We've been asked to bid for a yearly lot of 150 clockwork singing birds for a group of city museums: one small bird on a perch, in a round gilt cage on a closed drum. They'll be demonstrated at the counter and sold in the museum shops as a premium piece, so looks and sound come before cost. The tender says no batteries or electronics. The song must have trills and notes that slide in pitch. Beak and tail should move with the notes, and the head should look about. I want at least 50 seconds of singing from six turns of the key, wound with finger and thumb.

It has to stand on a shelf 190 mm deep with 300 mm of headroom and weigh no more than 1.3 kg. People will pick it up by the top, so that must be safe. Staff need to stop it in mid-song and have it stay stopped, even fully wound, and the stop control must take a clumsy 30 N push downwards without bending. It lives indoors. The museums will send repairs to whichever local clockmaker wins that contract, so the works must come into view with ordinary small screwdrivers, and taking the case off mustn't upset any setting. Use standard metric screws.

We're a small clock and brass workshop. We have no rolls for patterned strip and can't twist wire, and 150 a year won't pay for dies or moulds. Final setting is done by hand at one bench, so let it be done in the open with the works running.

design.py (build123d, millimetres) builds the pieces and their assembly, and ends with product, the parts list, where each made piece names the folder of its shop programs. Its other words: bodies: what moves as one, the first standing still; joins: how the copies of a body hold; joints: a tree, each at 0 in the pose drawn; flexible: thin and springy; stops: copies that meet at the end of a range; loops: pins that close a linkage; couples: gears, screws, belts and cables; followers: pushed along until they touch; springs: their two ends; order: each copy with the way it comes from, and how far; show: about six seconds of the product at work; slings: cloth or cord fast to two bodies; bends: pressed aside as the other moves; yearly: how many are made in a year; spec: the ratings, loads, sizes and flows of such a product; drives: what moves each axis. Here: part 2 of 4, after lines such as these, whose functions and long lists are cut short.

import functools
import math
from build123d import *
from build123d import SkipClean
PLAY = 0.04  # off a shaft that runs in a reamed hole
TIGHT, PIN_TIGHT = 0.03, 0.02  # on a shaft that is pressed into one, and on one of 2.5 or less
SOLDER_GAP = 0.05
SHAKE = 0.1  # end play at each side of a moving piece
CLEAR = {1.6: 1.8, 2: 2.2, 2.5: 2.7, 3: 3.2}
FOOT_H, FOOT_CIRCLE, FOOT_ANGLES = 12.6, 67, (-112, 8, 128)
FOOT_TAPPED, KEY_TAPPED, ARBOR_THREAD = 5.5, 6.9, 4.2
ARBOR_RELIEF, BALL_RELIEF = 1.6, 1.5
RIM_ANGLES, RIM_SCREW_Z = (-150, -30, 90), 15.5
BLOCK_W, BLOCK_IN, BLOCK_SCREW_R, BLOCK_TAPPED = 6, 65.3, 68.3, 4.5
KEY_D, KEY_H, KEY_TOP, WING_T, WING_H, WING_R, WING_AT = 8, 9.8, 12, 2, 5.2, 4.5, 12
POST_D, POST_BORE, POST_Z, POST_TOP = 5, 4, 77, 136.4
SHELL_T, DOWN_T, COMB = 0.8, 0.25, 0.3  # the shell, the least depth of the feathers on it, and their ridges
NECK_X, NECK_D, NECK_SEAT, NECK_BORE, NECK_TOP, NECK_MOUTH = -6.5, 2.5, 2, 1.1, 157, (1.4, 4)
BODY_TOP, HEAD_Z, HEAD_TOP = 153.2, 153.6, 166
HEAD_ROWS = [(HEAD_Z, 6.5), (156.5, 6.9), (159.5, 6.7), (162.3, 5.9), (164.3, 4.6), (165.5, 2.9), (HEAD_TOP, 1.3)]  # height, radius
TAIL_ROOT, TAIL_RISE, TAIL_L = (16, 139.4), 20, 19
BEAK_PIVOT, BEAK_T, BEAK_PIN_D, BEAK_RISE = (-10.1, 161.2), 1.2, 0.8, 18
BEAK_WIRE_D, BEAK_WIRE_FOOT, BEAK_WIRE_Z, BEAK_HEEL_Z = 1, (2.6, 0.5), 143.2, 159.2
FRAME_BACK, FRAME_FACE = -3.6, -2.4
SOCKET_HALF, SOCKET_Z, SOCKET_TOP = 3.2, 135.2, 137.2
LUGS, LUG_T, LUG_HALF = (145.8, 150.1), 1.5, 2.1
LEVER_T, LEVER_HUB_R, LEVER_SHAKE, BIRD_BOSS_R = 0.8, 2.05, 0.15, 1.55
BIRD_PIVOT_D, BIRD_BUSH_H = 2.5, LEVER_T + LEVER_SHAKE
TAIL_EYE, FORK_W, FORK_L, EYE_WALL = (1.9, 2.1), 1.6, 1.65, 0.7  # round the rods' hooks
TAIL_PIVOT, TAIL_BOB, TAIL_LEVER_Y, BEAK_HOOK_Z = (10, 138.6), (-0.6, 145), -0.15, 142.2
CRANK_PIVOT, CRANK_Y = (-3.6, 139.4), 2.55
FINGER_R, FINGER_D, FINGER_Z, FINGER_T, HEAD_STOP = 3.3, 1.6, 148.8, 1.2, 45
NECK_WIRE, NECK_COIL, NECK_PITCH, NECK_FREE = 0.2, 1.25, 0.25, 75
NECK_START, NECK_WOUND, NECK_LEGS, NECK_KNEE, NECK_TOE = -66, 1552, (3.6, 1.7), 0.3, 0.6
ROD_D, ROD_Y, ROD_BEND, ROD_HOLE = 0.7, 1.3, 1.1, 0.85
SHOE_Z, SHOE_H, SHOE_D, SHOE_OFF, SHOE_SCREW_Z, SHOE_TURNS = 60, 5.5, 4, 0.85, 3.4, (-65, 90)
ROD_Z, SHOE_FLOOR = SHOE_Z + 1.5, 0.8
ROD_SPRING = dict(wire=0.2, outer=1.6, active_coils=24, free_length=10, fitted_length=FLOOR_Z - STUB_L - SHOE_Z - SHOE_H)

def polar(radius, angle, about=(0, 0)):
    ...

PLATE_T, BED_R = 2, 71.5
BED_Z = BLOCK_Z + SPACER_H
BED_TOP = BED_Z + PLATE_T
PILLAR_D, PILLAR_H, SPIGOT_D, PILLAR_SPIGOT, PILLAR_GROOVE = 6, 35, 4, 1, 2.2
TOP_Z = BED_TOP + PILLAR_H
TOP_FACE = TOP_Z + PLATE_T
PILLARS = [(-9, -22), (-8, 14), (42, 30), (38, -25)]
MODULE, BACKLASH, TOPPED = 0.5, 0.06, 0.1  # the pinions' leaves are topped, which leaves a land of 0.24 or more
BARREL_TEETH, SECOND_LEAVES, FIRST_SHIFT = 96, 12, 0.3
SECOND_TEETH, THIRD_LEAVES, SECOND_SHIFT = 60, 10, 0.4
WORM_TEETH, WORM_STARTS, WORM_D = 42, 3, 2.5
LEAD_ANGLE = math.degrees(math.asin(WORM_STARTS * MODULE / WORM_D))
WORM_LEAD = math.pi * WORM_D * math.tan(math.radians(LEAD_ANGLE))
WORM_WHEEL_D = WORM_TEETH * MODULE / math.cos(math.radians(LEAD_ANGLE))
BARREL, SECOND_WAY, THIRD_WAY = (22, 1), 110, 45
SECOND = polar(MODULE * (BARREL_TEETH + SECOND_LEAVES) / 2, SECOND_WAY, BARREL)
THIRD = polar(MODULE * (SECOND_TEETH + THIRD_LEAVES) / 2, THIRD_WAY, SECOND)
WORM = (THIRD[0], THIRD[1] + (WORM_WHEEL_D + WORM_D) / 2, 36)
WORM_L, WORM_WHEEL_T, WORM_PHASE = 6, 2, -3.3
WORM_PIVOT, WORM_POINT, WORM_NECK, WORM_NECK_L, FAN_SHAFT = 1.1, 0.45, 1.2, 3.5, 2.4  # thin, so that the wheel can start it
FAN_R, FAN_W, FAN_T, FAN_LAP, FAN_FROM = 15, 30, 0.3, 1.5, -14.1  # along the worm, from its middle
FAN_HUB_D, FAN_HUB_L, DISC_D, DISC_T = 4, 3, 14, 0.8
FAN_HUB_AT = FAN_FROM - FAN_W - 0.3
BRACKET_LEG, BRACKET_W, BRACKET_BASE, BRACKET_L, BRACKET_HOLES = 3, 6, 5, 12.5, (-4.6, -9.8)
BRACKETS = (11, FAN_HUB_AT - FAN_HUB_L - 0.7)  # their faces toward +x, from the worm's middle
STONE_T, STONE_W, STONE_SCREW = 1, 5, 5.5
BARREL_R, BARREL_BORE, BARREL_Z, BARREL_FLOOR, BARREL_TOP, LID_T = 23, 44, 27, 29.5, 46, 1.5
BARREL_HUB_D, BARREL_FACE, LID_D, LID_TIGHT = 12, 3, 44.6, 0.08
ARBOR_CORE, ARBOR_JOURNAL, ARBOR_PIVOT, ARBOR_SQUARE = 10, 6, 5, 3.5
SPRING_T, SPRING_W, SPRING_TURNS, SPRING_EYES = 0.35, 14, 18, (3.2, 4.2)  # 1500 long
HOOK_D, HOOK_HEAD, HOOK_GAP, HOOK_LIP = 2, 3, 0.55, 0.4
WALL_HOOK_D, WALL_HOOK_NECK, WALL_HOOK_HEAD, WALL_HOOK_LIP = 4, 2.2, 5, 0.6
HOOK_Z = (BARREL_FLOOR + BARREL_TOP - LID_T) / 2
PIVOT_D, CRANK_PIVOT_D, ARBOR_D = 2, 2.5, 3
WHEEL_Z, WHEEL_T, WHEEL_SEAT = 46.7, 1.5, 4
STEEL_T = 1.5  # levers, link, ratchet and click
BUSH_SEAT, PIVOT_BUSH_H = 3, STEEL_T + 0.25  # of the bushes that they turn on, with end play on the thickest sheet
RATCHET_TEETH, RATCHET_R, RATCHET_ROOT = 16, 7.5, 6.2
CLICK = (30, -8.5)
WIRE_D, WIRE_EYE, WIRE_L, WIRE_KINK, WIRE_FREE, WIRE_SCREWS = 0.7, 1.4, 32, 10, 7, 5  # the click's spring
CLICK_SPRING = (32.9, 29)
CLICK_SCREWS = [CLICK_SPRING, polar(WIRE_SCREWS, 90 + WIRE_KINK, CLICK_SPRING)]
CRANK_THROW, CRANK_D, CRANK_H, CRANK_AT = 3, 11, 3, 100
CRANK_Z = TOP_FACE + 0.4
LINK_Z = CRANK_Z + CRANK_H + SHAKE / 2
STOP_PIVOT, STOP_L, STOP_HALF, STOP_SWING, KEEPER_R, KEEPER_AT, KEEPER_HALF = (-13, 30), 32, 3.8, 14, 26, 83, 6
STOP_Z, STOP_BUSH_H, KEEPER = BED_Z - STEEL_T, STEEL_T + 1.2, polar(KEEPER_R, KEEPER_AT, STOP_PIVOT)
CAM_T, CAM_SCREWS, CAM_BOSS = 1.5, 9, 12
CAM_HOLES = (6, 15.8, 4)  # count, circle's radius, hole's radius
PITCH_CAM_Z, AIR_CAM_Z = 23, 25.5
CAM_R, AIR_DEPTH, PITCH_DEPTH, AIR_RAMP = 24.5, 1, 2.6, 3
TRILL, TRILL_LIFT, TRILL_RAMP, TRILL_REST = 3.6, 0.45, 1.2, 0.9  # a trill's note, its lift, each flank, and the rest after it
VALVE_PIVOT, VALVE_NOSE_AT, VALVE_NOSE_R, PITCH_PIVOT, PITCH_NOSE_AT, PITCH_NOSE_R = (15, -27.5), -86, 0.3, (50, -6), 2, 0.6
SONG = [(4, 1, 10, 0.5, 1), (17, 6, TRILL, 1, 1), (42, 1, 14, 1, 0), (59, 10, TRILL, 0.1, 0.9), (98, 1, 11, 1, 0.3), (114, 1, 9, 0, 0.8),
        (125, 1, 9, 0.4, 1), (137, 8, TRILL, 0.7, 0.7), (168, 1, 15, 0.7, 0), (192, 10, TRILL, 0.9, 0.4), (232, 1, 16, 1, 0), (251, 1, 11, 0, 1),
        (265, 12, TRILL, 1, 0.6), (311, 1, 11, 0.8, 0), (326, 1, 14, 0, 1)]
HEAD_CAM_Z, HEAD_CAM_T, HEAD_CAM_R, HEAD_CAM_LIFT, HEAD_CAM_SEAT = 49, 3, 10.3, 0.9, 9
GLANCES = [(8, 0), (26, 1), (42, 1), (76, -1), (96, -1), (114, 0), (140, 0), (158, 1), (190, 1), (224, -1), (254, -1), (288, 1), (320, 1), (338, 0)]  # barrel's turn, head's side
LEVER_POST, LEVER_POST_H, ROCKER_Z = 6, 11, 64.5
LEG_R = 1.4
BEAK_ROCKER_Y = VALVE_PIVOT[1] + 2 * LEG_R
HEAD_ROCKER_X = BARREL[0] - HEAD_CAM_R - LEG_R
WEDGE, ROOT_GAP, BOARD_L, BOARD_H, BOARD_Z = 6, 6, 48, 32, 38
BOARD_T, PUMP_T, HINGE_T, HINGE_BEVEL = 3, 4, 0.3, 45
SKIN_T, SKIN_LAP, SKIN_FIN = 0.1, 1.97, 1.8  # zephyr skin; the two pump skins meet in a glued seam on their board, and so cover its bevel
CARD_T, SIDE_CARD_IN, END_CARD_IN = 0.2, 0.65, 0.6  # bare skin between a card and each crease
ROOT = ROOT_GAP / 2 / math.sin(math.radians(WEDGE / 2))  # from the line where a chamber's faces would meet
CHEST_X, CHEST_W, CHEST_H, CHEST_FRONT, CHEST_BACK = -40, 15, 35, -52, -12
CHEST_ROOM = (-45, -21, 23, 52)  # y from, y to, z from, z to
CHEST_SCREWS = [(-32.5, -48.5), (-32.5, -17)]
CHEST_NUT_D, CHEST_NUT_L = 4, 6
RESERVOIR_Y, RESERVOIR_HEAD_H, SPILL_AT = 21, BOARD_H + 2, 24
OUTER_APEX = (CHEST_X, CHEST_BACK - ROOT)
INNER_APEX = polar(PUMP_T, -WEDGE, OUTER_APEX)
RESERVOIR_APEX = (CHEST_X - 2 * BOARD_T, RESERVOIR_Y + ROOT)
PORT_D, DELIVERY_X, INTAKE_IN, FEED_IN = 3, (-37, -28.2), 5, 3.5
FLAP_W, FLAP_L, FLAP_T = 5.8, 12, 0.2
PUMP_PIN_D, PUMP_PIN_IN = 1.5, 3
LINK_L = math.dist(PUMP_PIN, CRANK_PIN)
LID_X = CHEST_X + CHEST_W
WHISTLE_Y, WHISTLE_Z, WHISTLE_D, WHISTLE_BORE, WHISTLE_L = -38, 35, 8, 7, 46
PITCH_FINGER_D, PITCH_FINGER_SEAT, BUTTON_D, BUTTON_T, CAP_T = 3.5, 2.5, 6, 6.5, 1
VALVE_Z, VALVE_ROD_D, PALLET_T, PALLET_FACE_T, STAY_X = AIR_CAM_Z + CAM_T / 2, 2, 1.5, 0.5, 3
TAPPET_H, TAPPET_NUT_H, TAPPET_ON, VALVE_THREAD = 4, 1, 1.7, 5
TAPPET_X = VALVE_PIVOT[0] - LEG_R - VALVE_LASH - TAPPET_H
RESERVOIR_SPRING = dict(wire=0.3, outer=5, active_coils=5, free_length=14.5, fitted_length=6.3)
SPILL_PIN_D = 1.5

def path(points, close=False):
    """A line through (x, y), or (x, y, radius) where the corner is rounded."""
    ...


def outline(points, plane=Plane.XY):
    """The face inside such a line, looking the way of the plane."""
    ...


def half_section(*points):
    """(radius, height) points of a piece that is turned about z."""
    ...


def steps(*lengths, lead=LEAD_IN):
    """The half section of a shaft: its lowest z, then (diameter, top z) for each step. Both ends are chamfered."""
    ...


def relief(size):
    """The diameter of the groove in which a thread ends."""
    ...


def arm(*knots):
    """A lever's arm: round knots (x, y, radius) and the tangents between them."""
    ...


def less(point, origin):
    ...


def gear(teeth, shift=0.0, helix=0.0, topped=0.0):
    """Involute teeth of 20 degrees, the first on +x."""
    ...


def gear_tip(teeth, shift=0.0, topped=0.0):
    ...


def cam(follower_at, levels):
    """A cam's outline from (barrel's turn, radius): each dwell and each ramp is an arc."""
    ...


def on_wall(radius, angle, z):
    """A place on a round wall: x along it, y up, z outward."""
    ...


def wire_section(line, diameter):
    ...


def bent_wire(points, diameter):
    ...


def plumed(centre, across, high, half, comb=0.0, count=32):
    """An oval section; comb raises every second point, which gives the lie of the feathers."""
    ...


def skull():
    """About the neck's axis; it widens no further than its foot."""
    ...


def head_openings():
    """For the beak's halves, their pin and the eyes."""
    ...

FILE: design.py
def make_head():
    with BuildPart() as head:
        add(skull())
        with Locations((0, 0, HEAD_Z)):
            Hole((NECK_D + 0.1) / 2, NECK_TOP - HEAD_Z + 0.5)
        add(head_openings(), mode=Mode.SUBTRACT)
    return head.part


def head_plumage():
    """Its ruff hangs over the gap between head and body."""
    ruff = BODY_TOP + SHAKE
    rows = [(ruff, HEAD_ROWS[0][1]), *HEAD_ROWS[1:-1], (HEAD_TOP + DOWN_T, HEAD_ROWS[-1][1])]
    with BuildPart() as coat:
        loft([plumed(Vector(0, 0, z), Vector(1, 0, 0), r + 0.1, r * 0.9 + 0.1, 0.04 * r, 36) for z, r in rows])
        add(skull(), mode=Mode.SUBTRACT)
        extrude(skull().faces().sort_by(Axis.Z)[0], amount=1, mode=Mode.SUBTRACT)
        add(head_openings(), mode=Mode.SUBTRACT)
    return coat.part


def make_upper_beak():
    with BuildPart() as beak:
        loft([outline([(-0.4, -w), (h, -0.6 * w), (h, 0.6 * w), (-0.4, w)], Plane.XY.offset(z)) for z, w, h in ((0, 1.4, 0.8), (2, 1.4, 0.8), (7.8, 0.35, 0.2))], ruled=True)
    return beak.part


def make_lower_beak():
    """About its pin. The heel outweighs the bill and shuts it."""
    heel = BEAK_HEEL_Z - BEAK_PIVOT[1]
    with BuildPart() as beak:
        with BuildSketch():
            add(outline([(-7.8, 2.9), (-7.9, 2.55), (-2.3, -0.2), (0, -1.3, 1), (1.6, heel, 1), (6.6, heel, 0.5), (6.6, -0.9, 0.5), (0, 1.3, 2), (-1.9, 1.1)]))
            Circle(BEAK_PIN_D / 2 + 0.05, mode=Mode.SUBTRACT)
        extrude(amount=BEAK_T)
    return beak.part


def make_beak_wire():
    """Its foot is wider than the tail lever's tip can stray."""
    with BuildPart() as wire:
        revolve(steps(0, BEAK_WIRE_FOOT, (BEAK_WIRE_D, BEAK_HEEL_Z - BEAK_WIRE_Z), lead=0.1))
    return wire.part


def make_neck():
    """Two journals; between them the arm is pressed up to a shoulder."""
    with BuildPart() as neck:
        revolve(steps(LUGS[0], (NECK_SEAT - PLAY, FINGER_Z), (NECK_SEAT + PIN_TIGHT, FINGER_Z + FINGER_T), (NECK_D - PLAY, LUGS[1] + LUG_T + 0.05), (4, HEAD_Z), (NECK_D, NECK_TOP)))
        with Locations((0, 0, NECK_TOP)):
            CounterBoreHole(NECK_BORE / 2, NECK_MOUTH[0] / 2, NECK_MOUTH[1])
    return neck.part


def make_neck_arm():
    """Its spur meets the frame before the finger can slip past the bell crank."""
    spur_r = 0.6
    with BuildPart() as finger:
        with BuildSketch():
            Circle(LEVER_HUB_R)
            with Locations((0, FINGER_R / 2)):
                Rectangle(0.9, FINGER_R)
            with Locations((0, FINGER_R)):
                Circle(FINGER_D / 2)
            add(arm((0, 0, 1.2), ((-FRAME_FACE - spur_r) / math.sin(math.radians(HEAD_STOP)), 0, spur_r)))
            Circle(NECK_SEAT / 2, mode=Mode.SUBTRACT)
        extrude(amount=FINGER_T)
    return finger.part


def across(y):
    """The bird's side view, at this distance from its middle."""
    return Plane.XZ.offset(-y)


FRAME_OUTLINE = [(-SOCKET_HALF, SOCKET_Z), (SOCKET_HALF, SOCKET_Z), (TAIL_PIVOT[0] + 1.7, TAIL_PIVOT[1] - 1.7, 1.5), (TAIL_PIVOT[0] + 1.7, TAIL_PIVOT[1] + 1.4, 1.5),
                 (NECK_X + LUG_HALF, LUGS[1] + LUG_T), (NECK_X - LUG_HALF, LUGS[1] + LUG_T), (NECK_X - LUG_HALF, LUGS[0]),
                 (CRANK_PIVOT[0] - 1.8, CRANK_PIVOT[1] - 0.5), (-SOCKET_HALF, SOCKET_Z + 0.7)]
CRANK_BOSS = [(*CRANK_PIVOT, BIRD_BOSS_R), (0.9 - SOCKET_HALF, SOCKET_TOP - 0.3, 0.8)]


def make_bird_frame():
    """It is soldered on the post in a jig that takes the foot's flat; the rods' holes are then cleared from above."""
    with BuildPart() as frame:
        extrude(outline(FRAME_OUTLINE, across(FRAME_FACE)), amount=FRAME_FACE - FRAME_BACK)
        with BuildSketch(across(SOCKET_HALF - 0.1)), Locations((0, (SOCKET_Z + SOCKET_TOP) / 2)):
            Rectangle(2 * SOCKET_HALF, SOCKET_TOP - SOCKET_Z)
        extrude(amount=SOCKET_HALF - 0.1 - FRAME_FACE)
        with BuildSketch(across(LUG_HALF)), Locations(*[(NECK_X, z + LUG_T / 2) for z in LUGS]):
            Rectangle(2 * LUG_HALF, LUG_T)
        extrude(amount=LUG_HALF - FRAME_FACE)
        with BuildSketch(across(CRANK_Y - 0.05)):
            add(arm(*CRANK_BOSS))
        extrude(amount=CRANK_Y - 0.05 - FRAME_FACE)
        with BuildSketch(across(TAIL_LEVER_Y - 0.05)), Locations(TAIL_PIVOT):
            Circle(BIRD_BOSS_R)
        extrude(amount=TAIL_LEVER_Y - 0.05 - FRAME_FACE)
        with Locations(Plane.XZ), Locations(CRANK_PIVOT, TAIL_PIVOT):
            Hole(0.8)
        with Locations((NECK_X, 0, LUGS[1] + LUG_T)):
            CounterBoreHole(NECK_SEAT / 2, NECK_D / 2, LUG_T + 0.5, 7)
        with Locations(Plane((0, 0, SOCKET_Z), z_dir=(0, 0, -1))):
            Hole((POST_D + 0.1) / 2, POST_TOP - SOCKET_Z)
        with Locations((0, ROD_Y, SOCKET_TOP), (0, -ROD_Y, SOCKET_TOP)):
            Hole(ROD_HOLE / 2, 1.5)
    return frame.part


def make_bird_bush():
    """A screw clamps it on the frame; a lever turns round it, under the screw's head."""
    return washer(1.6 + SOLDER_GAP, BIRD_PIVOT_D - PLAY, BIRD_BUSH_H)


def make_tail_lever():
    """About its pivot: the rod's hook lies in its eye, its tip lifts the beak wire, its tang carries the tail, and its bob brings it down.
    With the perch out, its toe rests on the frame."""
    eye, tip = less((0.1, BEAK_HOOK_Z + (ROD_D - TAIL_EYE[1]) / 2), TAIL_PIVOT), less((NECK_X, BEAK_WIRE_Z - 0.7), TAIL_PIVOT)
    root, toe = less(TAIL_ROOT, TAIL_PIVOT), less((2.2, SOCKET_TOP + 1), TAIL_PIVOT)
    with BuildPart() as lever:
        with BuildSketch():
            add(arm((*tip, 0.7), (eye[0], eye[1] + 0.8, 1.1), (0, 0, 1.2)))
            add(arm((0, 0, 1.2), (*root, 0.6), (*polar(2.8, TAIL_RISE, root), 0.6)))
            add(arm((*toe, 0.6), (toe[0] - 0.6, eye[1], 1.8)))
            Circle(LEVER_HUB_R)
            Circle(BIRD_PIVOT_D / 2, mode=Mode.SUBTRACT)
            with Locations(less(TAIL_BOB, TAIL_PIVOT)):
                Circle(3)
            with Locations(eye):
                RectangleRounded(*[size + 2 * EYE_WALL for size in TAIL_EYE], 1)
                RectangleRounded(*TAIL_EYE, 0.3, mode=Mode.SUBTRACT)
        extrude(amount=LEVER_T)
    return lever.part


def make_bell_crank():
    """About its pivot: its fork rides on the rod's hook, and its finger swings the neck arm against the neck spring.
    With the perch out, the prongs come down on the frame, and shut the hook in."""
    fork, (x, z) = (-CRANK_PIVOT[0], ROD_D / 2), less((NECK_X + FINGER_D / 2 + 0.7, FINGER_Z + FINGER_T / 2), CRANK_PIVOT)
    with BuildPart() as crank:
        with BuildSketch():
            add(arm((fork[0], 0, 1.1), (0, 0, 1.2), (x, z - 2, 0.7), (x, z + 0.6, 0.7)))
            Circle(LEVER_HUB_R)
            Circle(BIRD_PIVOT_D / 2, mode=Mode.SUBTRACT)
            with Locations((fork[0], fork[1] - FORK_L)):
                RectangleRounded(FORK_W + 2 * EYE_WALL, FORK_L + EYE_WALL + 0.1, 0.3, align=(Align.CENTER, Align.MIN))
            with Locations(fork):
                RectangleRounded(FORK_W, 2 * FORK_L, 0.3, align=(Align.CENTER, Align.MAX), mode=Mode.SUBTRACT)
        extrude(amount=LEVER_T)
    return crank.part


def neck_spring_line():
    """A leg that lies across the frame's edge, the coil close round the neck, and a leg that turns up behind the neck arm."""
    coil = Rot(0, 0, NECK_START) * Edge.make_helix(NECK_PITCH, NECK_PITCH * NECK_WOUND / 360, NECK_COIL)
    way = coil % 1
    up, knee = (Vector(0, 0, 1) - way * way.Z).normalized(), coil @ 1 + way * NECK_LEGS[1]
    toe = knee + (way + up) * NECK_KNEE
    return Wire([Edge.make_line(coil @ 0 - (coil % 0) * NECK_LEGS[0], coil @ 0), coil, Edge.make_line(coil @ 1, knee),
                 Edge.make_tangent_arc(knee, way, toe), Edge.make_line(toe, toe + up * NECK_TOE)])


def make_neck_spring():
    line = neck_spring_line()
    with BuildPart() as spring:
        sweep(wire_section(line, NECK_WIRE), line)
    return spring.part


def rod_line(hook_z, reach):
    return [(0, ROD_Z), (0, hook_z, ROD_BEND), (reach, hook_z)]


BEAK_ROD_LINE = rod_line(BEAK_HOOK_Z, ROD_Y + TAIL_LEVER_Y + LEVER_T + 0.5)
HEAD_ROD_LINE = rod_line(CRANK_PIVOT[1], CRANK_Y + LEVER_T + 0.5 - ROD_Y)


def make_beak_rod():
    return bent_wire(BEAK_ROD_LINE, ROD_D)


def make_head_rod():
    return bent_wire(HEAD_ROD_LINE, ROD_D)


def shoe_blank():
    with BuildPart() as blank:
        revolve(steps(0, (SHOE_D, SHOE_H)))
    return blank.part


def make_rod_shoe():
    """It slides 0.7 each way on its rod; its screw fixes it at the height that its rocker needs, with the drum off and the works running."""
    with BuildPart() as shoe:
        add(shoe_blank())
        with Locations((-SHOE_OFF, 0, SHOE_H)):
            Hole((ROD_D + SOLDER_GAP) / 2, SHOE_H - SHOE_FLOOR)
        with Locations(Plane.YZ), Locations((0, SHOE_SCREW_Z)):
            Hole(0.8)
    return shoe.part


def coil(spring):
    with BuildPart() as tube:
        with BuildSketch():
            Circle(spring["outer"] / 2)
            Circle(spring["outer"] / 2 - spring["wire"], mode=Mode.SUBTRACT)
        extrude(amount=spring["fitted_length"])
    return tube.part


def make_rod_spring():
    return coil(ROD_SPRING)


# ================================================================ frame
BRACKET_SCREWS = [(WORM[0] + face + hole, WORM[1]) for face in BRACKETS for hole in BRACKET_HOLES]
BLOCK_SCREWS = [polar(BLOCK_SCREW_R, a) for a in RIM_ANGLES]
POST_OFF = (STEEL_T + SHAKE + LEVER_POST) / 2
LEVER_POSTS = [(POST_OFF, BEAK_ROCKER_Y), (HEAD_ROCKER_X, ROD_Y + POST_OFF)]
SPILL = polar(BOARD_T, 180 - WEDGE, polar(ROOT + SPILL_AT, -90 - WEDGE, RESERVOIR_APEX))  # on the reservoir board's outer face
SPILL_POST = polar(RESERVOIR_SPRING["fitted_length"] + LEVER_POST / 2, 180 - WEDGE, SPILL)
BED_WINDOWS = [[(-19, -7), (-19, 49), (-36, 49), (-46, 42), (-60, 22), (-58, -7)], [(-45, -12), (-63, -12), (-57, -31), (-45, -47)],
               [(-20, -29), (-18, -61), (1, -65), (1, -29)], [(11, -34), (11, -64), (33, -56), (56, -33)],
               [(-14, -15), (-14, 7), (0, 10), (0, 28), (14, 14), (14, -20), (0, -22)], [(30, -17), (44, -17), (44, 1), (59, 1), (59, 23), (30, 23)],
               [(38, 37), (56, 37), (38, 55)], [(-5, 34), (-5, 62), (19, 62), (19, 34)], [(46, -28), (60, -28), (65, -13), (50, -13)], [(-40, -43), (-25, -43), (-25, -22), (-40, -22)]]
TOP_WINDOWS = [[(-8, -15), (-8, 4), (3, 18), (3, -15)], [(11, -6), (11, -26), (32, -26), (24, -14), (20, -6)], [(10, 13), (18, 22), (27, 30), (28, 12)]]
BED_HOLES = {  # diameter: places
    "reamed": {ARBOR_PIVOT: [BARREL], PIVOT_D: [SECOND, THIRD], SPIGOT_D: [*PILLARS, VALVE_PIVOT, PITCH_PIVOT]},
    "tapped": {2: [STOP_PIVOT, KEEPER]},
    "plain": {CLEAR[3]: [polar(FOOT_CIRCLE, a) for a in FOOT_ANGLES], CLEAR[2.5]: [*BRACKET_SCREWS, SPILL_POST, *BLOCK_SCREWS], CLEAR[2]: CHEST_SCREWS}}
TOP_HOLES = {
    "reamed": {ARBOR_PIVOT: [BARREL], PIVOT_D: [SECOND], CRANK_PIVOT_D: [THIRD], SPIGOT_D: PILLARS},
    "tapped": {2: [CLICK, *CLICK_SCREWS]},
    "plain": {CLEAR[2.5]: LEVER_POSTS}}


def holes(table):
    with BuildSketch() as sketch:
        for sizes in table.values():
            for diameter, places in sizes.items():
                with Locations(*places):
                    Circle(diameter / 2)
    return sketch.sketch


def windows(corners):
    return [outline([(*corner, 2) for corner in window]) for window in corners]


def make_bedplate():
    with BuildPart() as plate:
        with BuildSketch():
            Circle(BED_R)
            add(windows(BED_WINDOWS), mode=Mode.SUBTRACT)
            add(holes(BED_HOLES), mode=Mode.SUBTRACT)
        extrude(amount=PLATE_T)
    return plate.part


def make_top_plate():
    with BuildPart() as plate:
        with BuildSketch():
            add(outline([(-14, -31, 6), (43, -31, 6), (48, 35, 6), (25, 46, 8), (-13, 19, 6)]))
            add(windows(TOP_WINDOWS), mode=Mode.SUBTRACT)
            with Locations((0, BEAK_ROCKER_Y)):
                SlotOverall(7, STEEL_T + 0.4, rotation=90, mode=Mode.SUBTRACT)
            with Locations((HEAD_ROCKER_X, ROD_Y)):
                SlotOverall(7, STEEL_T + 0.4, mode=Mode.SUBTRACT)
            add(holes(TOP_HOLES), mode=Mode.SUBTRACT)
        extrude(amount=PLATE_T)
    return plate.part


def make_pillar():
    spigot, groove, end = PILLAR_SPIGOT, PILLAR_GROOVE, 5.2
    with BuildPart() as pillar:
        revolve(steps(-end, (3, -groove), (relief(3), -spigot), (SPIGOT_D - PLAY, 0), (PILLAR_D, PILLAR_H),
                      (SPIGOT_D - PLAY, PILLAR_H + spigot), (relief(3), PILLAR_H + groove), (3, PILLAR_H + end)))
    return pillar.part


def make_pivot_bush():
    """A screw clamps it; the lever turns round it, under the screw's head."""
    with BuildPart() as bush:
        with BuildSketch():
            Circle((BUSH_SEAT - PLAY) / 2)
            Circle((2 + SOLDER_GAP) / 2, mode=Mode.SUBTRACT)
        extrude(amount=PIVOT_BUSH_H)
    return bush.part


def stud(height):
    with BuildPart() as post:
        revolve(steps(-PLATE_T, (SPIGOT_D + TIGHT, 0), (6, height)))
        Hole(1)
    return post.part


def make_short_stud():
    return stud(PITCH_CAM_Z - BED_TOP - SHAKE / 2)


def make_tall_stud():
    return stud(AIR_CAM_Z - BED_TOP - SHAKE / 2)


def square_post(height, hole_z, hole_d):
    with BuildPart() as post:
        Box(LEVER_POST, LEVER_POST, height, align=(Align.CENTER, Align.CENTER, Align.MIN))
        with Locations(Plane.XY.reverse()):
            Hole(1.25, 4)
        with Locations(Plane.YZ), Locations((0, hole_z)):
            Hole(hole_d / 2)
    return post.part


def make_lever_post():
    return square_post(LEVER_POST_H, ROCKER_Z - TOP_FACE, 2)


def make_spill_post():
    return square_post(BOARD_Z - BED_TOP + 4, BOARD_Z - BED_TOP, 2.5)


# ================================================================ spring motor
LID_Z = BARREL_TOP - LID_T
RATCHET_Z = TOP_FACE + SHAKE
CROSS_PIN_Z = RATCHET_Z + STEEL_T + 0.55
ARBOR_STEPS = (KEY_TOP - ARBOR_RELIEF - ARBOR_THREAD, (4, KEY_TOP - ARBOR_RELIEF), (relief(4), KEY_TOP), (ARBOR_PIVOT - PLAY, BED_TOP + SHAKE / 2),
               (ARBOR_JOURNAL - PLAY, BARREL_FLOOR + SHAKE), (ARBOR_CORE, LID_Z - SHAKE / 2), (ARBOR_JOURNAL - PLAY, TOP_Z - SHAKE), (ARBOR_PIVOT - PLAY, CROSS_PIN_Z + 1.6))


def make_barrel_arbor():
    with BuildPart() as arbor:
        revolve(steps(*ARBOR_STEPS))
        with BuildSketch(Plane.XY.offset(RATCHET_Z)):
            Circle(ARBOR_PIVOT)
            Rectangle(ARBOR_SQUARE, ARBOR_SQUARE, mode=Mode.SUBTRACT)
        extrude(amount=5, mode=Mode.SUBTRACT)
        with Locations(Plane.YZ):
            with Locations((0, HOOK_Z)):
                Hole(HOOK_D / 2)
            with Locations((0, CROSS_PIN_Z)):
                Hole(0.5)
    return arbor.part


def barrel_section(outside):
    hub, bore = BARREL_HUB_D / 2 - PLAY / 2, ARBOR_JOURNAL / 2
    rim = [(BARREL_R, BARREL_TOP - BARREL_FACE), (outside, BARREL_TOP - BARREL_FACE)] if outside > BARREL_R else []
    return half_section((bore, PITCH_CAM_Z), (hub, PITCH_CAM_Z), (hub, BARREL_Z), (CAM_BOSS, BARREL_Z), (CAM_BOSS, BARREL_Z + 1), (BARREL_R, BARREL_Z + 1), *rim,
                        (outside, BARREL_TOP), (LID_D / 2, BARREL_TOP), (LID_D / 2, LID_Z), (BARREL_BORE / 2, LID_Z), (BARREL_BORE / 2, BARREL_FLOOR), (bore, BARREL_FLOOR))


def make_barrel():
    with BuildPart() as barrel:
        revolve(barrel_section(BARREL_R))
        with BuildSketch(Plane.XY.offset(BARREL_TOP)):
            add(gear(BARREL_TEETH, -FIRST_SHIFT))
            Circle(BARREL_R - 0.5, mode=Mode.SUBTRACT)
        extrude(amount=-BARREL_FACE)
        with PolarLocations(CAM_SCREWS, 2):
            Hole(1)
        with Locations(on_wall(BARREL_R, 0, HOOK_Z)):
            Hole(WALL_HOOK_D / 2, 2)
    return barrel.part


def make_barrel_cover():
    with BuildPart() as cover:
        revolve(steps(LID_Z, (LID_D + LID_TIGHT, BARREL_TOP), (BARREL_HUB_D, HEAD_CAM_Z), (HEAD_CAM_SEAT + TIGHT, HEAD_CAM_Z + HEAD_CAM_T)))
        Hole(ARBOR_JOURNAL / 2)
    return cover.part


def make_barrel_hook():
    """Pressed in from outside, up to its head; the spring's eye lies in its groove, behind a lip 0.85 deep."""
    wall = BARREL_R - BARREL_BORE / 2
    with BuildPart() as hook:
        revolve(steps(-wall - HOOK_GAP - WALL_HOOK_LIP, (WALL_HOOK_D - 0.1, -wall - HOOK_GAP), (WALL_HOOK_NECK, -wall), (WALL_HOOK_D + TIGHT, 0), (WALL_HOOK_HEAD, 0.6)))
    return hook.part


def make_arbor_hook():
    """The spring's eye lies under its head."""
    with BuildPart() as hook:
        revolve(steps(-ARBOR_CORE / 2, (HOOK_D + PIN_TIGHT, HOOK_GAP), (HOOK_HEAD, HOOK_GAP + HOOK_LIP)))
    return hook.part


def make_mainspring():
    """Half turns about two centres, from the arbor's hook out to the barrel's."""
    first, last = ARBOR_CORE / 2 + 0.05, BARREL_BORE / 2 - SPRING_T - 0.05
    second, inmost = first + HOOK_GAP + HOOK_LIP + 0.15, last - HOOK_GAP - WALL_HOOK_LIP - 0.2  # the turns that clear the hooks
    between = [second + (inmost - second) * k / (2 * SPRING_TURNS - 4) for k in range(2 * SPRING_TURNS - 3)]
    crossings = [(-1) ** k * radius for k, radius in enumerate([first, (first + second) / 2, *between, (inmost + last) / 2, last])]

    def side(off):
        xs = [x + math.copysign(off, x) for x in crossings]
        arcs = [Edge.make_three_point_arc((a, 0), ((a + b) / 2, (b - a) / 2), (b, 0)) for a, b in zip(xs, xs[1:])]
        return [Edge.make_three_point_arc(*[polar(xs[0], a) for a in (40, 20, 0)]), *arcs, Edge.make_three_point_arc(*[polar(xs[-1], -a) for a in (0, 7, 14)])]

    inner, outer = side(0), side(SPRING_T)
    ends = [Edge.make_line(inner[0] @ 0, outer[0] @ 0), Edge.make_line(inner[-1] @ 1, outer[-1] @ 1)]
    with BuildPart() as spring:
        extrude(Face(Wire([*inner, *outer, *ends])), amount=SPRING_W / 2, both=True)
        for eye, neck, side_of, radius in zip(SPRING_EYES, (HOOK_D, WALL_HOOK_NECK), (-1, 1), (first, last)):
            with Locations(Plane.YZ), Locations((side_of * ((eye - neck) / 2 - 0.05), 0, radius)):
                Cylinder(eye / 2, 1.2, mode=Mode.SUBTRACT)
    return spring.part


def make_ratchet():
    share = 360 / RATCHET_TEETH
    with BuildPart() as ratchet:
        with BuildSketch():
            add(outline([p for k in range(RATCHET_TEETH) for p in (polar(RATCHET_ROOT, k * share + 1), polar(RATCHET_R, k * share - 0.5), polar(RATCHET_R, k * share + 1.5))]))
            Rectangle(ARBOR_SQUARE + 0.2, ARBOR_SQUARE + 0.2, mode=Mode.SUBTRACT)
        extrude(amount=STEEL_T)
    return ratchet.part


WIRE_ROOT = polar(2, WIRE_KINK - 90, polar(WIRE_EYE, 180 + WIRE_KINK))  # where the blade of the click's spring begins


def make_click():
    x, y = less(polar(RATCHET_ROOT, 0, BARREL), CLICK)
    back = CLICK_SPRING[0] + WIRE_ROOT[0] - WIRE_D / 2 - CLICK[0]  # where its spring bears
    with BuildPart() as click:
        with BuildSketch():
            Circle(3)
            add(outline([(-1.2, 2), (1.4, 2), (back, y - 2.4, 1), (back, y - 0.35, 0.6), (x + 0.05, y + 0.05), (x + 1.5, y - 2.6)]))
            Circle(BUSH_SEAT / 2, mode=Mode.SUBTRACT)
        extrude(amount=STEEL_T)
    return click.part


def click_spring_line():
    """A straight blade, and a hairpin that lies round two screws, so that it cannot turn."""
    far = less(CLICK_SCREWS[1], CLICK_SPRING)
    left, crown, right = [polar(WIRE_EYE, WIRE_KINK + a, far) for a in (180, 90, 0)]
    return Wire([*path([(WIRE_ROOT[0], -WIRE_L), (*WIRE_ROOT, 6), left]).edges(), Edge.make_three_point_arc(left, crown, right),
                 Edge.make_line(right, polar(WIRE_SCREWS + 1.5, WIRE_KINK - 90, right))])


def make_click_spring():
    line = click_spring_line()
    with BuildPart() as spring:
        sweep(wire_section(line, WIRE_D), line)
    return spring.part


# ================================================================ train and governor
WORM_WHEEL_Z = WORM[2] - WORM_WHEEL_T / 2
SECOND_PINION, THIRD_PINION = (BARREL_TOP - BARREL_FACE - 0.8, WHEEL_Z), (WHEEL_Z - 1.2, WHEEL_Z + WHEEL_T + 1.2)
SECOND_STEPS = (BED_Z - 0.2, (PIVOT_D - PLAY, BED_TOP + SHAKE / 2), (ARBOR_D, SECOND_PINION[0]), (gear_tip(SECOND_LEAVES, FIRST_SHIFT, TOPPED), WHEEL_Z),
                (WHEEL_SEAT + TIGHT, WHEEL_Z + WHEEL_T + 0.5), (ARBOR_D, TOP_Z - SHAKE), (PIVOT_D - PLAY, TOP_FACE + 0.2))
THIRD_STEPS = (BED_Z - 0.2, (PIVOT_D - PLAY, BED_TOP + SHAKE / 2), (ARBOR_D - 0.2, WORM_WHEEL_Z - 0.5), (ARBOR_D + TIGHT, WORM_WHEEL_Z + WORM_WHEEL_T), (3.8, THIRD_PINION[0]),
               (gear_tip(THIRD_LEAVES, SECOND_SHIFT, TOPPED), THIRD_PINION[1]), (3.5, TOP_Z - SHAKE), (CRANK_PIVOT_D - PLAY, CRANK_Z), (PIVOT_D + PIN_TIGHT, CRANK_Z + CRANK_H - 0.2))


def pinion_arbor(shaft, span, leaves, shift):
    with BuildPart() as arbor:
        revolve(steps(*shaft))
        with BuildSketch(Plane.XY.offset(span[0])):
            Circle(leaves * MODULE)
            add(gear(leaves, shift, topped=TOPPED), mode=Mode.SUBTRACT)
        extrude(amount=span[1] - span[0], mode=Mode.SUBTRACT)
    return arbor.part


def make_second_arbor():
    return pinion_arbor(SECOND_STEPS, SECOND_PINION, SECOND_LEAVES, FIRST_SHIFT)


def make_third_arbor():
    return pinion_arbor(THIRD_STEPS, THIRD_PINION, THIRD_LEAVES, SECOND_SHIFT)


WHEEL_HOLES = (5, 8.3, 3.4)  # count, circle's radius, hole's radius


def make_second_wheel():
    with BuildPart() as wheel:
        with BuildSketch():
            add(gear(SECOND_TEETH, -SECOND_SHIFT))
            Circle(WHEEL_SEAT / 2, mode=Mode.SUBTRACT)
            with PolarLocations(WHEEL_HOLES[1], WHEEL_HOLES[0]):
                Circle(WHEEL_HOLES[2], mode=Mode.SUBTRACT)
        extrude(amount=WHEEL_T)
    return wheel.part


def make_worm_wheel():
    twist = math.degrees(WORM_WHEEL_T * math.tan(math.radians(LEAD_ANGLE)) / (WORM_WHEEL_D / 2))
    with BuildPart() as wheel:
        loft([Pos(0, 0, f * WORM_WHEEL_T) * Rot(0, 0, f * twist) * gear(WORM_TEETH, helix=LEAD_ANGLE) for f in (0, 0.5, 1)])
        Hole(ARBOR_D / 2)
    return wheel.part


WORM_STEPS = (BRACKETS[1] - BRACKET_LEG, (WORM_PIVOT - PLAY, FAN_HUB_AT - FAN_HUB_L), (PIVOT_D + PIN_TIGHT, FAN_HUB_AT), (FAN_SHAFT, -WORM_L / 2 - WORM_NECK_L),
              (WORM_NECK, -WORM_L / 2), (WORM_D + 2 * MODULE, WORM_L / 2), (WORM_PIVOT - PLAY, BRACKETS[0] - SHAKE))
WORM_ROOT = WORM_D - 2.5 * MODULE
WORM_FLANK = math.atan(math.tan(math.radians(20)) / math.cos(math.radians(LEAD_ANGLE)))  # in a plane through its axis
WORM_GROOVE = WORM_LEAD / WORM_STARTS / 2 + 2 * BACKLASH - 2.5 * MODULE * math.tan(WORM_FLANK)  # its width at the root


def worm_blank():
    with BuildPart() as blank:
        revolve(steps(*WORM_STEPS, lead=WORM_POINT))
    return blank.part


def make_worm():
    """In one with the fan's arbor. Three right-hand starts at 37 degrees, and a point at each end against an endstone:
    the wheel drives it up to a friction of 0.5."""
    low, high = WORM_ROOT / 2, WORM_D / 2 + MODULE + 0.05
    wide = WORM_GROOVE / 2 + (high - low) * math.tan(WORM_FLANK)
    with BuildPart() as groove:
        sweep(half_section((low, -WORM_GROOVE / 2), (high, -wide), (high, wide), (low, WORM_GROOVE / 2)), Edge.make_helix(WORM_LEAD, WORM_LEAD, WORM_D / 2), is_frenet=True)
    with BuildPart() as worm:
        add(worm_blank())
        for start in range(WORM_STARTS):
            for turn in (-0.7, 0.3):
                add(Pos(0, 0, turn * WORM_LEAD) * Rot(0, 0, 360 * (turn + start / WORM_STARTS)) * groove.part, mode=Mode.SUBTRACT)
    return worm.part


BRACKET_H = WORM[2] - BED_TOP
BRACKET_OUTLINE = [(0, 0), (0, BRACKET_H + 3), (-BRACKET_LEG, BRACKET_H + 3), (-BRACKET_LEG, BRACKET_BASE, 1), (-BRACKET_L, BRACKET_BASE), (-BRACKET_L, 0)]

def make_worm_bracket():
    """One at each end of the worm; the play of its screws sets the worm's depth and end shake."""
    with BuildPart() as bracket:
        extrude(outline(BRACKET_OUTLINE, Plane.XZ), amount=BRACKET_W / 2, both=True)
        for z, diameter in ((BRACKET_H, WORM_PIVOT), (BRACKET_H - STONE_SCREW, 2)):
            with Locations(Plane.YZ.shift_origin((0, 0, z))):
                Hole(diameter / 2)
        with Locations(*[(x, 0) for x in BRACKET_HOLES]):
            Hole(1.25)
    return bracket.part


def make_endstone():
    """A hard, polished plate over a bracket's bore."""
    with BuildPart() as stone:
        with BuildSketch():
            with Locations((STONE_SCREW / 2, 0)):
                SlotCenterToCenter(STONE_SCREW, STONE_W)
            with Locations((STONE_SCREW, 0)):
                Circle(CLEAR[2] / 2, mode=Mode.SUBTRACT)
        extrude(amount=STONE_T)
    return stone.part


def make_fan_hub():
    """Pressed up to the arbor's shoulder; its disc is the stop's brake."""
    with BuildPart() as hub:
        revolve(steps(0, (DISC_D, DISC_T), (FAN_HUB_D, FAN_HUB_L)))
        Hole(PIVOT_D / 2)
    return hub.part


def make_fan():
    """One of two vanes, soldered on opposite sides of the arbor."""
    with BuildPart() as fan:
        extrude(outline([(-FAN_LAP, -FAN_W / 2), (FAN_R, -FAN_W / 2, 3), (FAN_R, FAN_W / 2, 3), (-FAN_LAP, FAN_W / 2)]), amount=FAN_T)
    return fan.part


def make_crank():
    with BuildPart() as crank:
        revolve(steps(0, (CRANK_D, CRANK_H)))
        Hole(PIVOT_D / 2)
        with Locations((CRANK_THROW, 0)):
            Hole(1)
    return crank.part


def make_pump_link():
    with BuildPart() as link:
        with BuildSketch():
            add(arm((0, 0, 3.2), (6, 0, 1.6), (LINK_L - 5, 0, 1.6), (LINK_L, 0, 2.6)))
            Circle(BUSH_SEAT / 2, mode=Mode.SUBTRACT)
            with Locations((LINK_L, 0)):
                Circle(PIVOT_D / 2, mode=Mode.SUBTRACT)
        extrude(amount=STEEL_T)
    return link.part


PUMP_PIN_Z = BOARD_Z + BOARD_H / 2 + SKIN_T  # its shoulder lies on the skins' laps


def make_pump_pin():
    with BuildPart() as pin:
        revolve(steps(-7, (PUMP_PIN_D, 0), (PIVOT_D - PLAY, LINK_Z + STEEL_T + 0.3 - PUMP_PIN_Z), (3.5, LINK_Z + STEEL_T + 1.3 - PUMP_PIN_Z)))
    return pin.part


# ================================================================ cams and followers
def pitch_radius(level):
    return CAM_R - PITCH_DEPTH * (1 - level)


def song_cam(face, thickness, pierced=True):
    with BuildPart() as disc:
        extrude(face, amount=thickness)
        if pierced:
            with PolarLocations(CAM_HOLES[1], CAM_HOLES[0], start_angle=30):
                Hole(CAM_HOLES[2])
        Hole(BARREL_HUB_D / 2)
        with PolarLocations(CAM_SCREWS, 2):
            Hole(CLEAR[2] / 2)
    return disc.part


def make_pitch_cam():
    levels = [p for start, notes, length, first, last in SONG for p in ((start + 1.5, pitch_radius(first)), (start + notes * length - 1.5, pitch_radius(last)))]
    return song_cam(cam(PITCH_NOSE_AT, [*levels, (350, pitch_radius(0.5))]), CAM_T)


def make_air_cam():
    """A lobe for each long note, and a row of low teeth for each trill."""
    low, levels = CAM_R - AIR_DEPTH, []
    for start, notes, length, _, _ in SONG:
        high, ramp, rest = (CAM_R, AIR_RAMP, 0) if notes == 1 else (low + TRILL_LIFT, TRILL_RAMP, TRILL_REST)
        for begin in [start + k * length for k in range(notes)]:
            levels += [(begin, low), (begin + ramp, high), (begin + length - rest - ramp, high), (begin + length - rest, low)]
    return song_cam(cam(VALVE_NOSE_AT, levels), CAM_T)


def make_cam_spacer():
    return song_cam(Face(Wire.make_circle(CAM_BOSS)), AIR_CAM_Z - PITCH_CAM_Z - CAM_T, pierced=False)


def make_head_cam():
    with BuildPart() as disc:
        extrude(cam(180, [(turn, HEAD_CAM_R + side * HEAD_CAM_LIFT) for turn, side in GLANCES]), amount=HEAD_CAM_T)
        Hole(HEAD_CAM_SEAT / 2)
    return disc.part


def nose(pivot, cam_radius, angle, radius):
    """A follower's nose, from its root to its tip on the cam."""
    return (*less(polar(cam_radius + 4.8, angle, BARREL), pivot), 1.6), (*less(polar(cam_radius + radius, angle, BARREL), pivot), radius)


def make_valve_lever():
    """Its paddle opens the valve while its third arm pushes the beak rocker."""
    with BuildPart() as lever:
        with BuildSketch():
            add(arm((0, 0, 1.6), *nose(VALVE_PIVOT, CAM_R - AIR_DEPTH, VALVE_NOSE_AT, VALVE_NOSE_R)))
            add(arm((-VALVE_PIVOT[0] - 1.5, 0, LEG_R), (0, 0, LEG_R), (0, WHISTLE_Y - VALVE_PIVOT[1] - 1.5, LEG_R)))
            Circle(3.2)
            Circle(BUSH_SEAT / 2, mode=Mode.SUBTRACT)
        extrude(amount=STEEL_T)
    return lever.part


def make_pitch_lever():
    reach = WHISTLE_Y - PITCH_PIVOT[1]
    root, tip = nose(PITCH_PIVOT, pitch_radius(0.5), PITCH_NOSE_AT, PITCH_NOSE_R)
    with BuildPart() as lever:
        with BuildSketch():
            add(arm((0, reach, 2.8), (0, reach + 5, 1.5), (0, 0, 2), root, tip))
            Circle(3.2)
            Circle(BUSH_SEAT / 2, mode=Mode.SUBTRACT)
            with Locations((0, reach)):
                Circle(PITCH_FINGER_SEAT / 2, mode=Mode.SUBTRACT)
        extrude(amount=STEEL_T)
    return lever.part


def make_pitch_finger():
    with BuildPart() as finger:
        revolve(steps(-STEEL_T, (PITCH_FINGER_SEAT + TIGHT, 0), (PITCH_FINGER_D, WHISTLE_Z + 3 - PITCH_CAM_Z - STEEL_T)))
    return finger.part


def rocker(leg, reach):
    """A bell crank on the top plate: a leg down to what pushes it, an arm out under a rod's shoe."""
    with BuildPart() as lever:
        with BuildSketch():
            add(arm((0, -leg, LEG_R), (0, -4, 1.2), (0, 0, 1.6), (reach * 0.5, SHOE_Z - 1 - ROCKER_Z - 0.3, 1), (reach, SHOE_Z - 1 - ROCKER_Z, 1)))
            Circle(3.2)
            Circle(BUSH_SEAT / 2, mode=Mode.SUBTRACT)
        extrude(amount=STEEL_T)
    return lever.part


def make_beak_rocker():
    return rocker(ROCKER_Z - VALVE_Z, -BEAK_ROCKER_Y - ROD_Y - 0.3)


def make_head_rocker():
    return rocker(ROCKER_Z - HEAD_CAM_Z - HEAD_CAM_T / 2, HEAD_ROCKER_X)


# ================================================================ bellows
def board(length, thickness, ports=(), start=0.0):
    """Along x from the chamber's root; ports are (distance, diameter)."""
    with BuildPart() as plank:
        with BuildSketch():
            with Locations((start, 0)):
                Rectangle(length - start, BOARD_H, align=(Align.MIN, Align.CENTER))
            for distance, diameter in ports:
                with Locations((distance, 0)):
                    Circle(diameter / 2, mode=Mode.SUBTRACT)
        extrude(amount=thickness)
    return plank.part


def hinged_board(thickness, ports=()):
    """Its root stands on the head along the hinge's line, so that no air passes there; the bevel behind lets it swing."""
    with BuildPart() as plank:
        add(board(BOARD_L, thickness, ports))
        split(bisect_by=Plane.YZ.rotated((0, HINGE_BEVEL, 0)))
    return plank.part


CHEEK_LAP = 4.3
INTAKE = (BOARD_L - INTAKE_IN, PORT_D + 1)


def make_outer_cheek():
    return board(BOARD_L, BOARD_T, [INTAKE, (RESERVOIR_Y - BOARD_L + FEED_IN - CHEST_BACK, PORT_D)], CHEST_FRONT - CHEST_BACK)


def make_inner_cheek():
    return board(BOARD_L, BOARD_T, [INTAKE], -CHEEK_LAP)


def make_pump_board():
    with BuildPart() as plank:
        add(hinged_board(PUMP_T))
        with Locations(Plane((BOARD_L - PUMP_PIN_IN, BOARD_H / 2, PUMP_T / 2), z_dir=(0, 1, 0))):
            Hole(PUMP_PIN_D / 2 + 0.025, 8)
    return plank.part


def make_reservoir_back():
    return board(BOARD_L, BOARD_T, [(BOARD_L - FEED_IN, PORT_D)], -5)


def make_reservoir_board():
    return hinged_board(BOARD_T, [(SPILL_AT, PORT_D)])


def head_line(apex, heading, thickness):
    """Where a chamber's two faces and the far side of its moving board meet the head."""
    fixed, moving = polar(ROOT, heading, apex), polar(ROOT, heading - WEDGE, apex)
    return [fixed, moving, polar(thickness, heading - WEDGE - 90, moving)]


RESERVOIR_HEAD = [less(p, (RESERVOIR_APEX[0], RESERVOIR_Y)) for p in head_line(RESERVOIR_APEX, -90, BOARD_T)]
RESERVOIR_HEAD = [*RESERVOIR_HEAD, (RESERVOIR_HEAD[2][0], 5), (0, 5)]


def make_reservoir_head():
    with BuildPart() as head:
        extrude(outline(RESERVOIR_HEAD), amount=RESERVOIR_HEAD_H / 2, both=True)
    return head.part


CHEST_CORNER = polar(ROOT, 90 - 2 * WEDGE, INNER_APEX)
CHEST_PLAN = [(CHEST_X, CHEST_FRONT), *head_line(OUTER_APEX, 90, PUMP_T), CHEST_CORNER,
              (LID_X, CHEST_CORNER[1] - (CHEST_CORNER[0] - LID_X) / math.tan(math.radians(2 * WEDGE))), (LID_X, CHEST_FRONT)]


def make_air_chest():
    """It is also the head of the pump, whose two chambers deliver into it."""
    y0, y1, z0, z1 = CHEST_ROOM
    with BuildPart() as chest:
        extrude(outline(CHEST_PLAN, Plane.XY.offset(BED_TOP)), amount=CHEST_H)
        with BuildSketch(Plane.YZ), Locations(((y0 + y1) / 2, (z0 + z1) / 2)):
            RectangleRounded(y1 - y0, z1 - z0, 3.2)
        extrude(amount=CHEST_X, mode=Mode.SUBTRACT)
        with Locations(Plane.XZ.offset(-CHEST_BACK)), Locations(*[(x, BOARD_Z) for x in DELIVERY_X]):
            Hole(PORT_D / 2, 12)
        with Locations(*[(*p, BED_TOP) for p in CHEST_SCREWS]):
            Hole((CHEST_NUT_D + SOLDER_GAP) / 2, CHEST_NUT_L + 0.5)
    return chest.part


def make_chest_nut():
    """Glued in flush with the chest's underside, so that its screw clamps it on the bedplate and doesn't pull on the glue."""
    with BuildPart() as nut:
        revolve(steps(0, (CHEST_NUT_D, 2), (CHEST_NUT_D - 0.6, 4), (CHEST_NUT_D, CHEST_NUT_L)))
        Hole(1)
    return nut.part


class Folded:
    """Skin that is cut flat and folded. Each panel is (the panel that it is folded from, the corners of its middle surface), the first two on that fold."""
    RADIUS = 1.5 * SKIN_T

    def __init__(self, panels):
        self.faces, self.folds = [Face(Wire.make_polygon(corners)) for _, corners in panels], []
        for child, (parent, (at, other, *_)) in list(enumerate(panels))[1:]:
            along = (other - at).normalized()
            back, on = [(way - along * way.dot(along)).normalized() for way in (self.faces[parent].center() - at, self.faces[child].center() - at)]
            angle = 180 - back.get_angle(on)
            setback = self.RADIUS * math.tan(math.radians(angle / 2))
            for k, way in ((parent, back), (child, on)):
                self.faces[k] = self.faces[k].split(Plane(at + way * setback, z_dir=way))
            ends = [sorted((Vector(v) - at).dot(along) for v in self.faces[k].vertices() if (Vector(v) - at).dot(way) < setback + 1e-5) for k, way in ((parent, back), (child, on))]
            start, end = [at + back * setback + along * far for far in (max(ends[0][0], ends[1][0]) + SKIN_T, min(ends[0][-1], ends[1][-1]) - SKIN_T)]
            up = (on - back * on.dot(back)).normalized()
            self.folds.append((parent, child, start, end, up, Axis(start + up * self.RADIUS, up.cross(back)), angle))

    def piece(self):
        with BuildPart() as skin:
            for face in self.faces:
                extrude(Pos(face.normal_at() * -SKIN_T / 2) * face, amount=SKIN_T)
            for _, _, start, end, up, axis, angle in self.folds:
                half = up * SKIN_T / 2
                revolve(Face(Wire.make_polygon([start - half, end - half, end + half, start + half])), axis, angle)
        return skin.part


# Each chamber is covered as a paper bag is folded. The end skin is a plain pleat of the full height, whose valley never changes its length.
# At each corner a gusset of loose skin is tucked in behind it, and rolls out as the chamber opens: the pleats lie flat at a gap of 15.6, the pump needs 14.4.
# Every seam is a glued lap; a drop of glue shuts the pinholes where folds meet
HALF_WEDGE = math.radians(WEDGE / 2)
SKIN_ROOT, SKIN_TIP = ROOT * math.cos(HALF_WEDGE), (ROOT + BOARD_L) * math.cos(HALF_WEDGE)  # along the chamber's middle
TIP_REACH = SKIN_TIP * math.tan(HALF_WEDGE)
LAP_FALL = SKIN_LAP * math.tan(HALF_WEDGE)  # of a board's end, across a lap
TAB_CLEAR, TAB_TOP = 0.4, BOARD_H / 2 + 0.9


def pleat(reach, edge, fall=0.0):
    """Across a pleat's middle surface, from its valley: the crease at a board's edge, and the end of the lap."""
    return (0, edge - reach + SKIN_T / math.sqrt(2)), (reach - SKIN_T / 2 * math.tan(math.radians(22.5)), edge + SKIN_T / 2), (reach + SKIN_LAP, edge + SKIN_T / 2 - fall)


def behind_end(side, layers):
    """The middle surface of the first or second layer behind a flank of the end skin."""
    way = Vector(side, -1, 0).normalized()
    return Plane(Vector(0, SKIN_TIP - TIP_REACH, 0) + way * (layers - 0.5) * (SKIN_T + 0.01), z_dir=way)


def side_panels():
    """In a chamber's frame: y along its middle from where its faces would meet, z up. Each flank has a lap, a tab on the head and a tab on the gusset.
    The moving board's lap lies loose over the bevel, and its own tab is glued on the head; both laps have one, so that one pattern serves top and bottom."""
    flanks, flaps = [], []
    for k, side in enumerate((1, -1)):
        root, tip = [[Vector(side * x, y, z) for x, z in pleat(y * math.tan(HALF_WEDGE), BOARD_H / 2)] for y in (SKIN_ROOT + SKIN_T / 2, SKIN_TIP - LAP_FALL)]
        low, high = [Axis(root[n], tip[n] - root[n]).intersect(behind_end(side, 2)) for n in (0, 1)]
        flanks.append((0, [root[0], low, high, root[1]]))
        flaps.append((k, [root[1], tip[1], tip[2], root[2]]))
        lap, heel, rise = len(flaps) + 1, root[1] + Vector(side * TAB_CLEAR, 0, 0), TAB_TOP - root[1].Z
        flaps.append((lap, [heel, root[2], root[2] + Vector(0, 0, rise), heel + Vector(side * rise, 0, rise)]))
        (a, b), (c, d) = [(p + (q - p).normalized() * TAB_CLEAR, q - (q - p).normalized() * TAB_CLEAR) for p, q in ((root[0], root[1]), (low, high))]
        flaps.append((k, [a, b, Vector(b.X, b.Y, TAB_TOP), Vector(a.X, a.Y, TAB_TOP)]))
        corner = Vector(c.X, c.Y, d.Z)
        share = SKIN_LAP * (d - c).length / (corner - c).length / (corner - d).length
        flaps.append((k, [c, d, d + (corner - d) * share, c + (corner - c) * share]))
    return flanks + flaps


def end_panels():
    top = Vector(0, 0, BOARD_H / 2 + SKIN_FIN)
    rows = [[Vector(side * x, y, 0) for x, y in pleat(TIP_REACH, SKIN_TIP, LAP_FALL)] for side in (1, -1)]
    return [(k * n, [row[n] - top, row[n] + top, row[n + 1] + top, row[n + 1] - top]) for n in (0, 1) for k, row in enumerate(rows)]


def gusset_panels():
    panels = []
    for side in (1, -1):
        valley, edge = [Axis((side * x, 0, BOARD_H / 2), (0, 1, 0)).intersect(behind_end(side, 1)) for x in (0, TIP_REACH - 2 * SKIN_T)]
        panels.append((0, [valley - Vector(0, 0, TIP_REACH + TAB_CLEAR), valley + Vector(0, 0, SKIN_FIN), edge + Vector(0, 0, SKIN_FIN), edge - Vector(0, 0, TAB_CLEAR)]))
    return panels


PIN_NOTCHES = [(side * x, y) for side in (1, -1) for x, y in [polar(PUMP_T / 2, -WEDGE / 2, polar(ROOT + BOARD_L - PUMP_PIN_IN, 90 - WEDGE / 2))]]


def make_side_skin():
    with BuildPart() as skin:
        add(Folded(side_panels()).piece())
        with Locations(*[(*at, BOARD_H / 2) for at in PIN_NOTCHES]):
            Cylinder(PUMP_PIN_D / 2, 1, mode=Mode.SUBTRACT)
    return skin.part


def make_end_skin():
    return Folded(end_panels()).piece()


def make_gusset():
    """Glued to the side skin's tabs, and along its top to the end skin's margin; between the two it is loose."""
    return Folded(gusset_panels()).piece()


def stiffener(corners):
    """Card on one flank of a fold, so that the air can't blow the fold out."""
    with BuildPart() as card:
        extrude(outline([*corners, *[(x, -y) for x, y in corners[::-1]]]), amount=CARD_T)
    return card.part


def make_side_stiffener():
    return stiffener([(y, y * math.tan(HALF_WEDGE) / math.sqrt(2) - SIDE_CARD_IN) for y in (SKIN_ROOT + 2, SKIN_TIP - TIP_REACH - 2)])


def make_end_stiffener():
    half = TIP_REACH / math.sqrt(2) - END_CARD_IN
    return stiffener([(-half, BOARD_H / 2 - 1), (half, BOARD_H / 2 - 1)])


def side_flank(side):
    """In a chamber's frame; side 1 is the flank at the board that lies clockwise of the middle."""
    reach = math.tan(HALF_WEDGE)
    outward = Vector(-side, reach, 1).normalized()
    return Plane(Vector(0, 0, BOARD_H / 2) + outward * (SKIN_T + 0.02), x_dir=(side * reach / 2, 1, -reach / 2), z_dir=outward).location


def end_flank(side):
    outward = Vector(-side, 1, 0).normalized()
    return Plane(Vector(side * TIP_REACH / 2, SKIN_TIP - TIP_REACH / 2, 0) + outward * (SKIN_T + 0.02), x_dir=(side, 1, 0), z_dir=outward).location


HINGE_LEG, HINGE_FOOT, HINGE_H = 6, 5.4, BOARD_H - 1.4
HINGE_TAPER = [(2 * HINGE_T, HINGE_H / 2), (3, HINGE_H / 2 - 2.8), (HINGE_FOOT, HINGE_H / 2 - 2.8)]  # its foot clears the side skins


def make_board_hinge():
    """A folded strip: x along the board, y along the head."""
    with BuildPart() as hinge:
        with BuildSketch():
            add(outline([(HINGE_LEG, 0), (0, 0, 2 * HINGE_T), (0, HINGE_FOOT), (HINGE_T, HINGE_FOOT), (HINGE_T, HINGE_T, HINGE_T), (HINGE_LEG, HINGE_T)]))
        extrude(amount=HINGE_H / 2, both=True)
        with BuildSketch(Plane.YZ):
            add(outline([(-1, HINGE_H / 2), *HINGE_TAPER, *[(y, -z) for y, z in HINGE_TAPER[::-1]], (-1, -HINGE_H / 2)]))
            with Locations((ROOT_GAP / 2, 0)):
                Circle(PORT_D / 2, mode=Mode.SUBTRACT)
        extrude(amount=HINGE_LEG, mode=Mode.INTERSECT)
    return hinge.part


def make_flap():
    """It covers a port at the origin and is glued at its far end."""
    with BuildPart() as flap:
        with BuildSketch(), Locations((0, (FLAP_L - FLAP_W) / 2)):
            RectangleRounded(FLAP_W, FLAP_L, 1)
        extrude(amount=FLAP_T)
    return flap.part


def make_spill_pin():
    """It pilots the reservoir's spring, and lifts the spill flap when the reservoir is full."""
    with BuildPart() as pin:
        revolve(steps(-LEVER_POST, (2.5 + PIN_TIGHT, 0), (4.2, 2), (SPILL_PIN_D, RESERVOIR_SPRING["fitted_length"] + BOARD_T - 1.2)))
    return pin.part


def make_reservoir_spring():
    return coil(RESERVOIR_SPRING)


# ================================================================ valve and whistle
def whistle_plate(face, play):
    """A plate across the whistle and its valve rod, about the whistle's axis."""
    with BuildPart() as plate:
        extrude(face, amount=STEEL_T)
        Hole((WHISTLE_D + 0.1) / 2)
        with Locations((0, VALVE_Z - WHISTLE_Z)):
            Hole((VALVE_ROD_D + play) / 2)
    return plate.part


def make_chest_lid():
    y0, y1, z0, z1 = CHEST_FRONT - WHISTLE_Y, CHEST_ROOM[1] + 2.1 - WHISTLE_Y, BED_TOP + 0.5 - WHISTLE_Z, BED_TOP + CHEST_H - 0.5 - WHISTLE_Z
    return whistle_plate(outline([(y0, z0, 1), (y1, z0, 1), (y1, z1, 1), (y0, z1, 1)]), 0.05)


def make_whistle_stay():
    foot = BED_TOP - WHISTLE_Z
    return whistle_plate(outline([(-3.5, foot), (3.5, foot), (6.4, 5.8, 5), (-6.4, 5.8, 5)]), 0.1)


def make_pallet():
    drop = VALVE_Z - WHISTLE_Z
    with BuildPart() as pallet:
        with BuildSketch():
            Circle(5)
            Rectangle(6, WHISTLE_Z - CHEST_ROOM[2] - 0.4, align=(Align.CENTER, Align.MAX))
            with Locations((0, drop)):
                Circle((VALVE_ROD_D + SOLDER_GAP) / 2, mode=Mode.SUBTRACT)
        extrude(amount=PALLET_T)
    return pallet.part


def make_pallet_face():
    with BuildPart() as face:
        with BuildSketch():
            Circle(5)
        extrude(amount=PALLET_FACE_T)
    return face.part


VALVE_ROD_X = CHEST_X + 4
VALVE_ROD_L = TAPPET_X + TAPPET_ON - VALVE_ROD_X
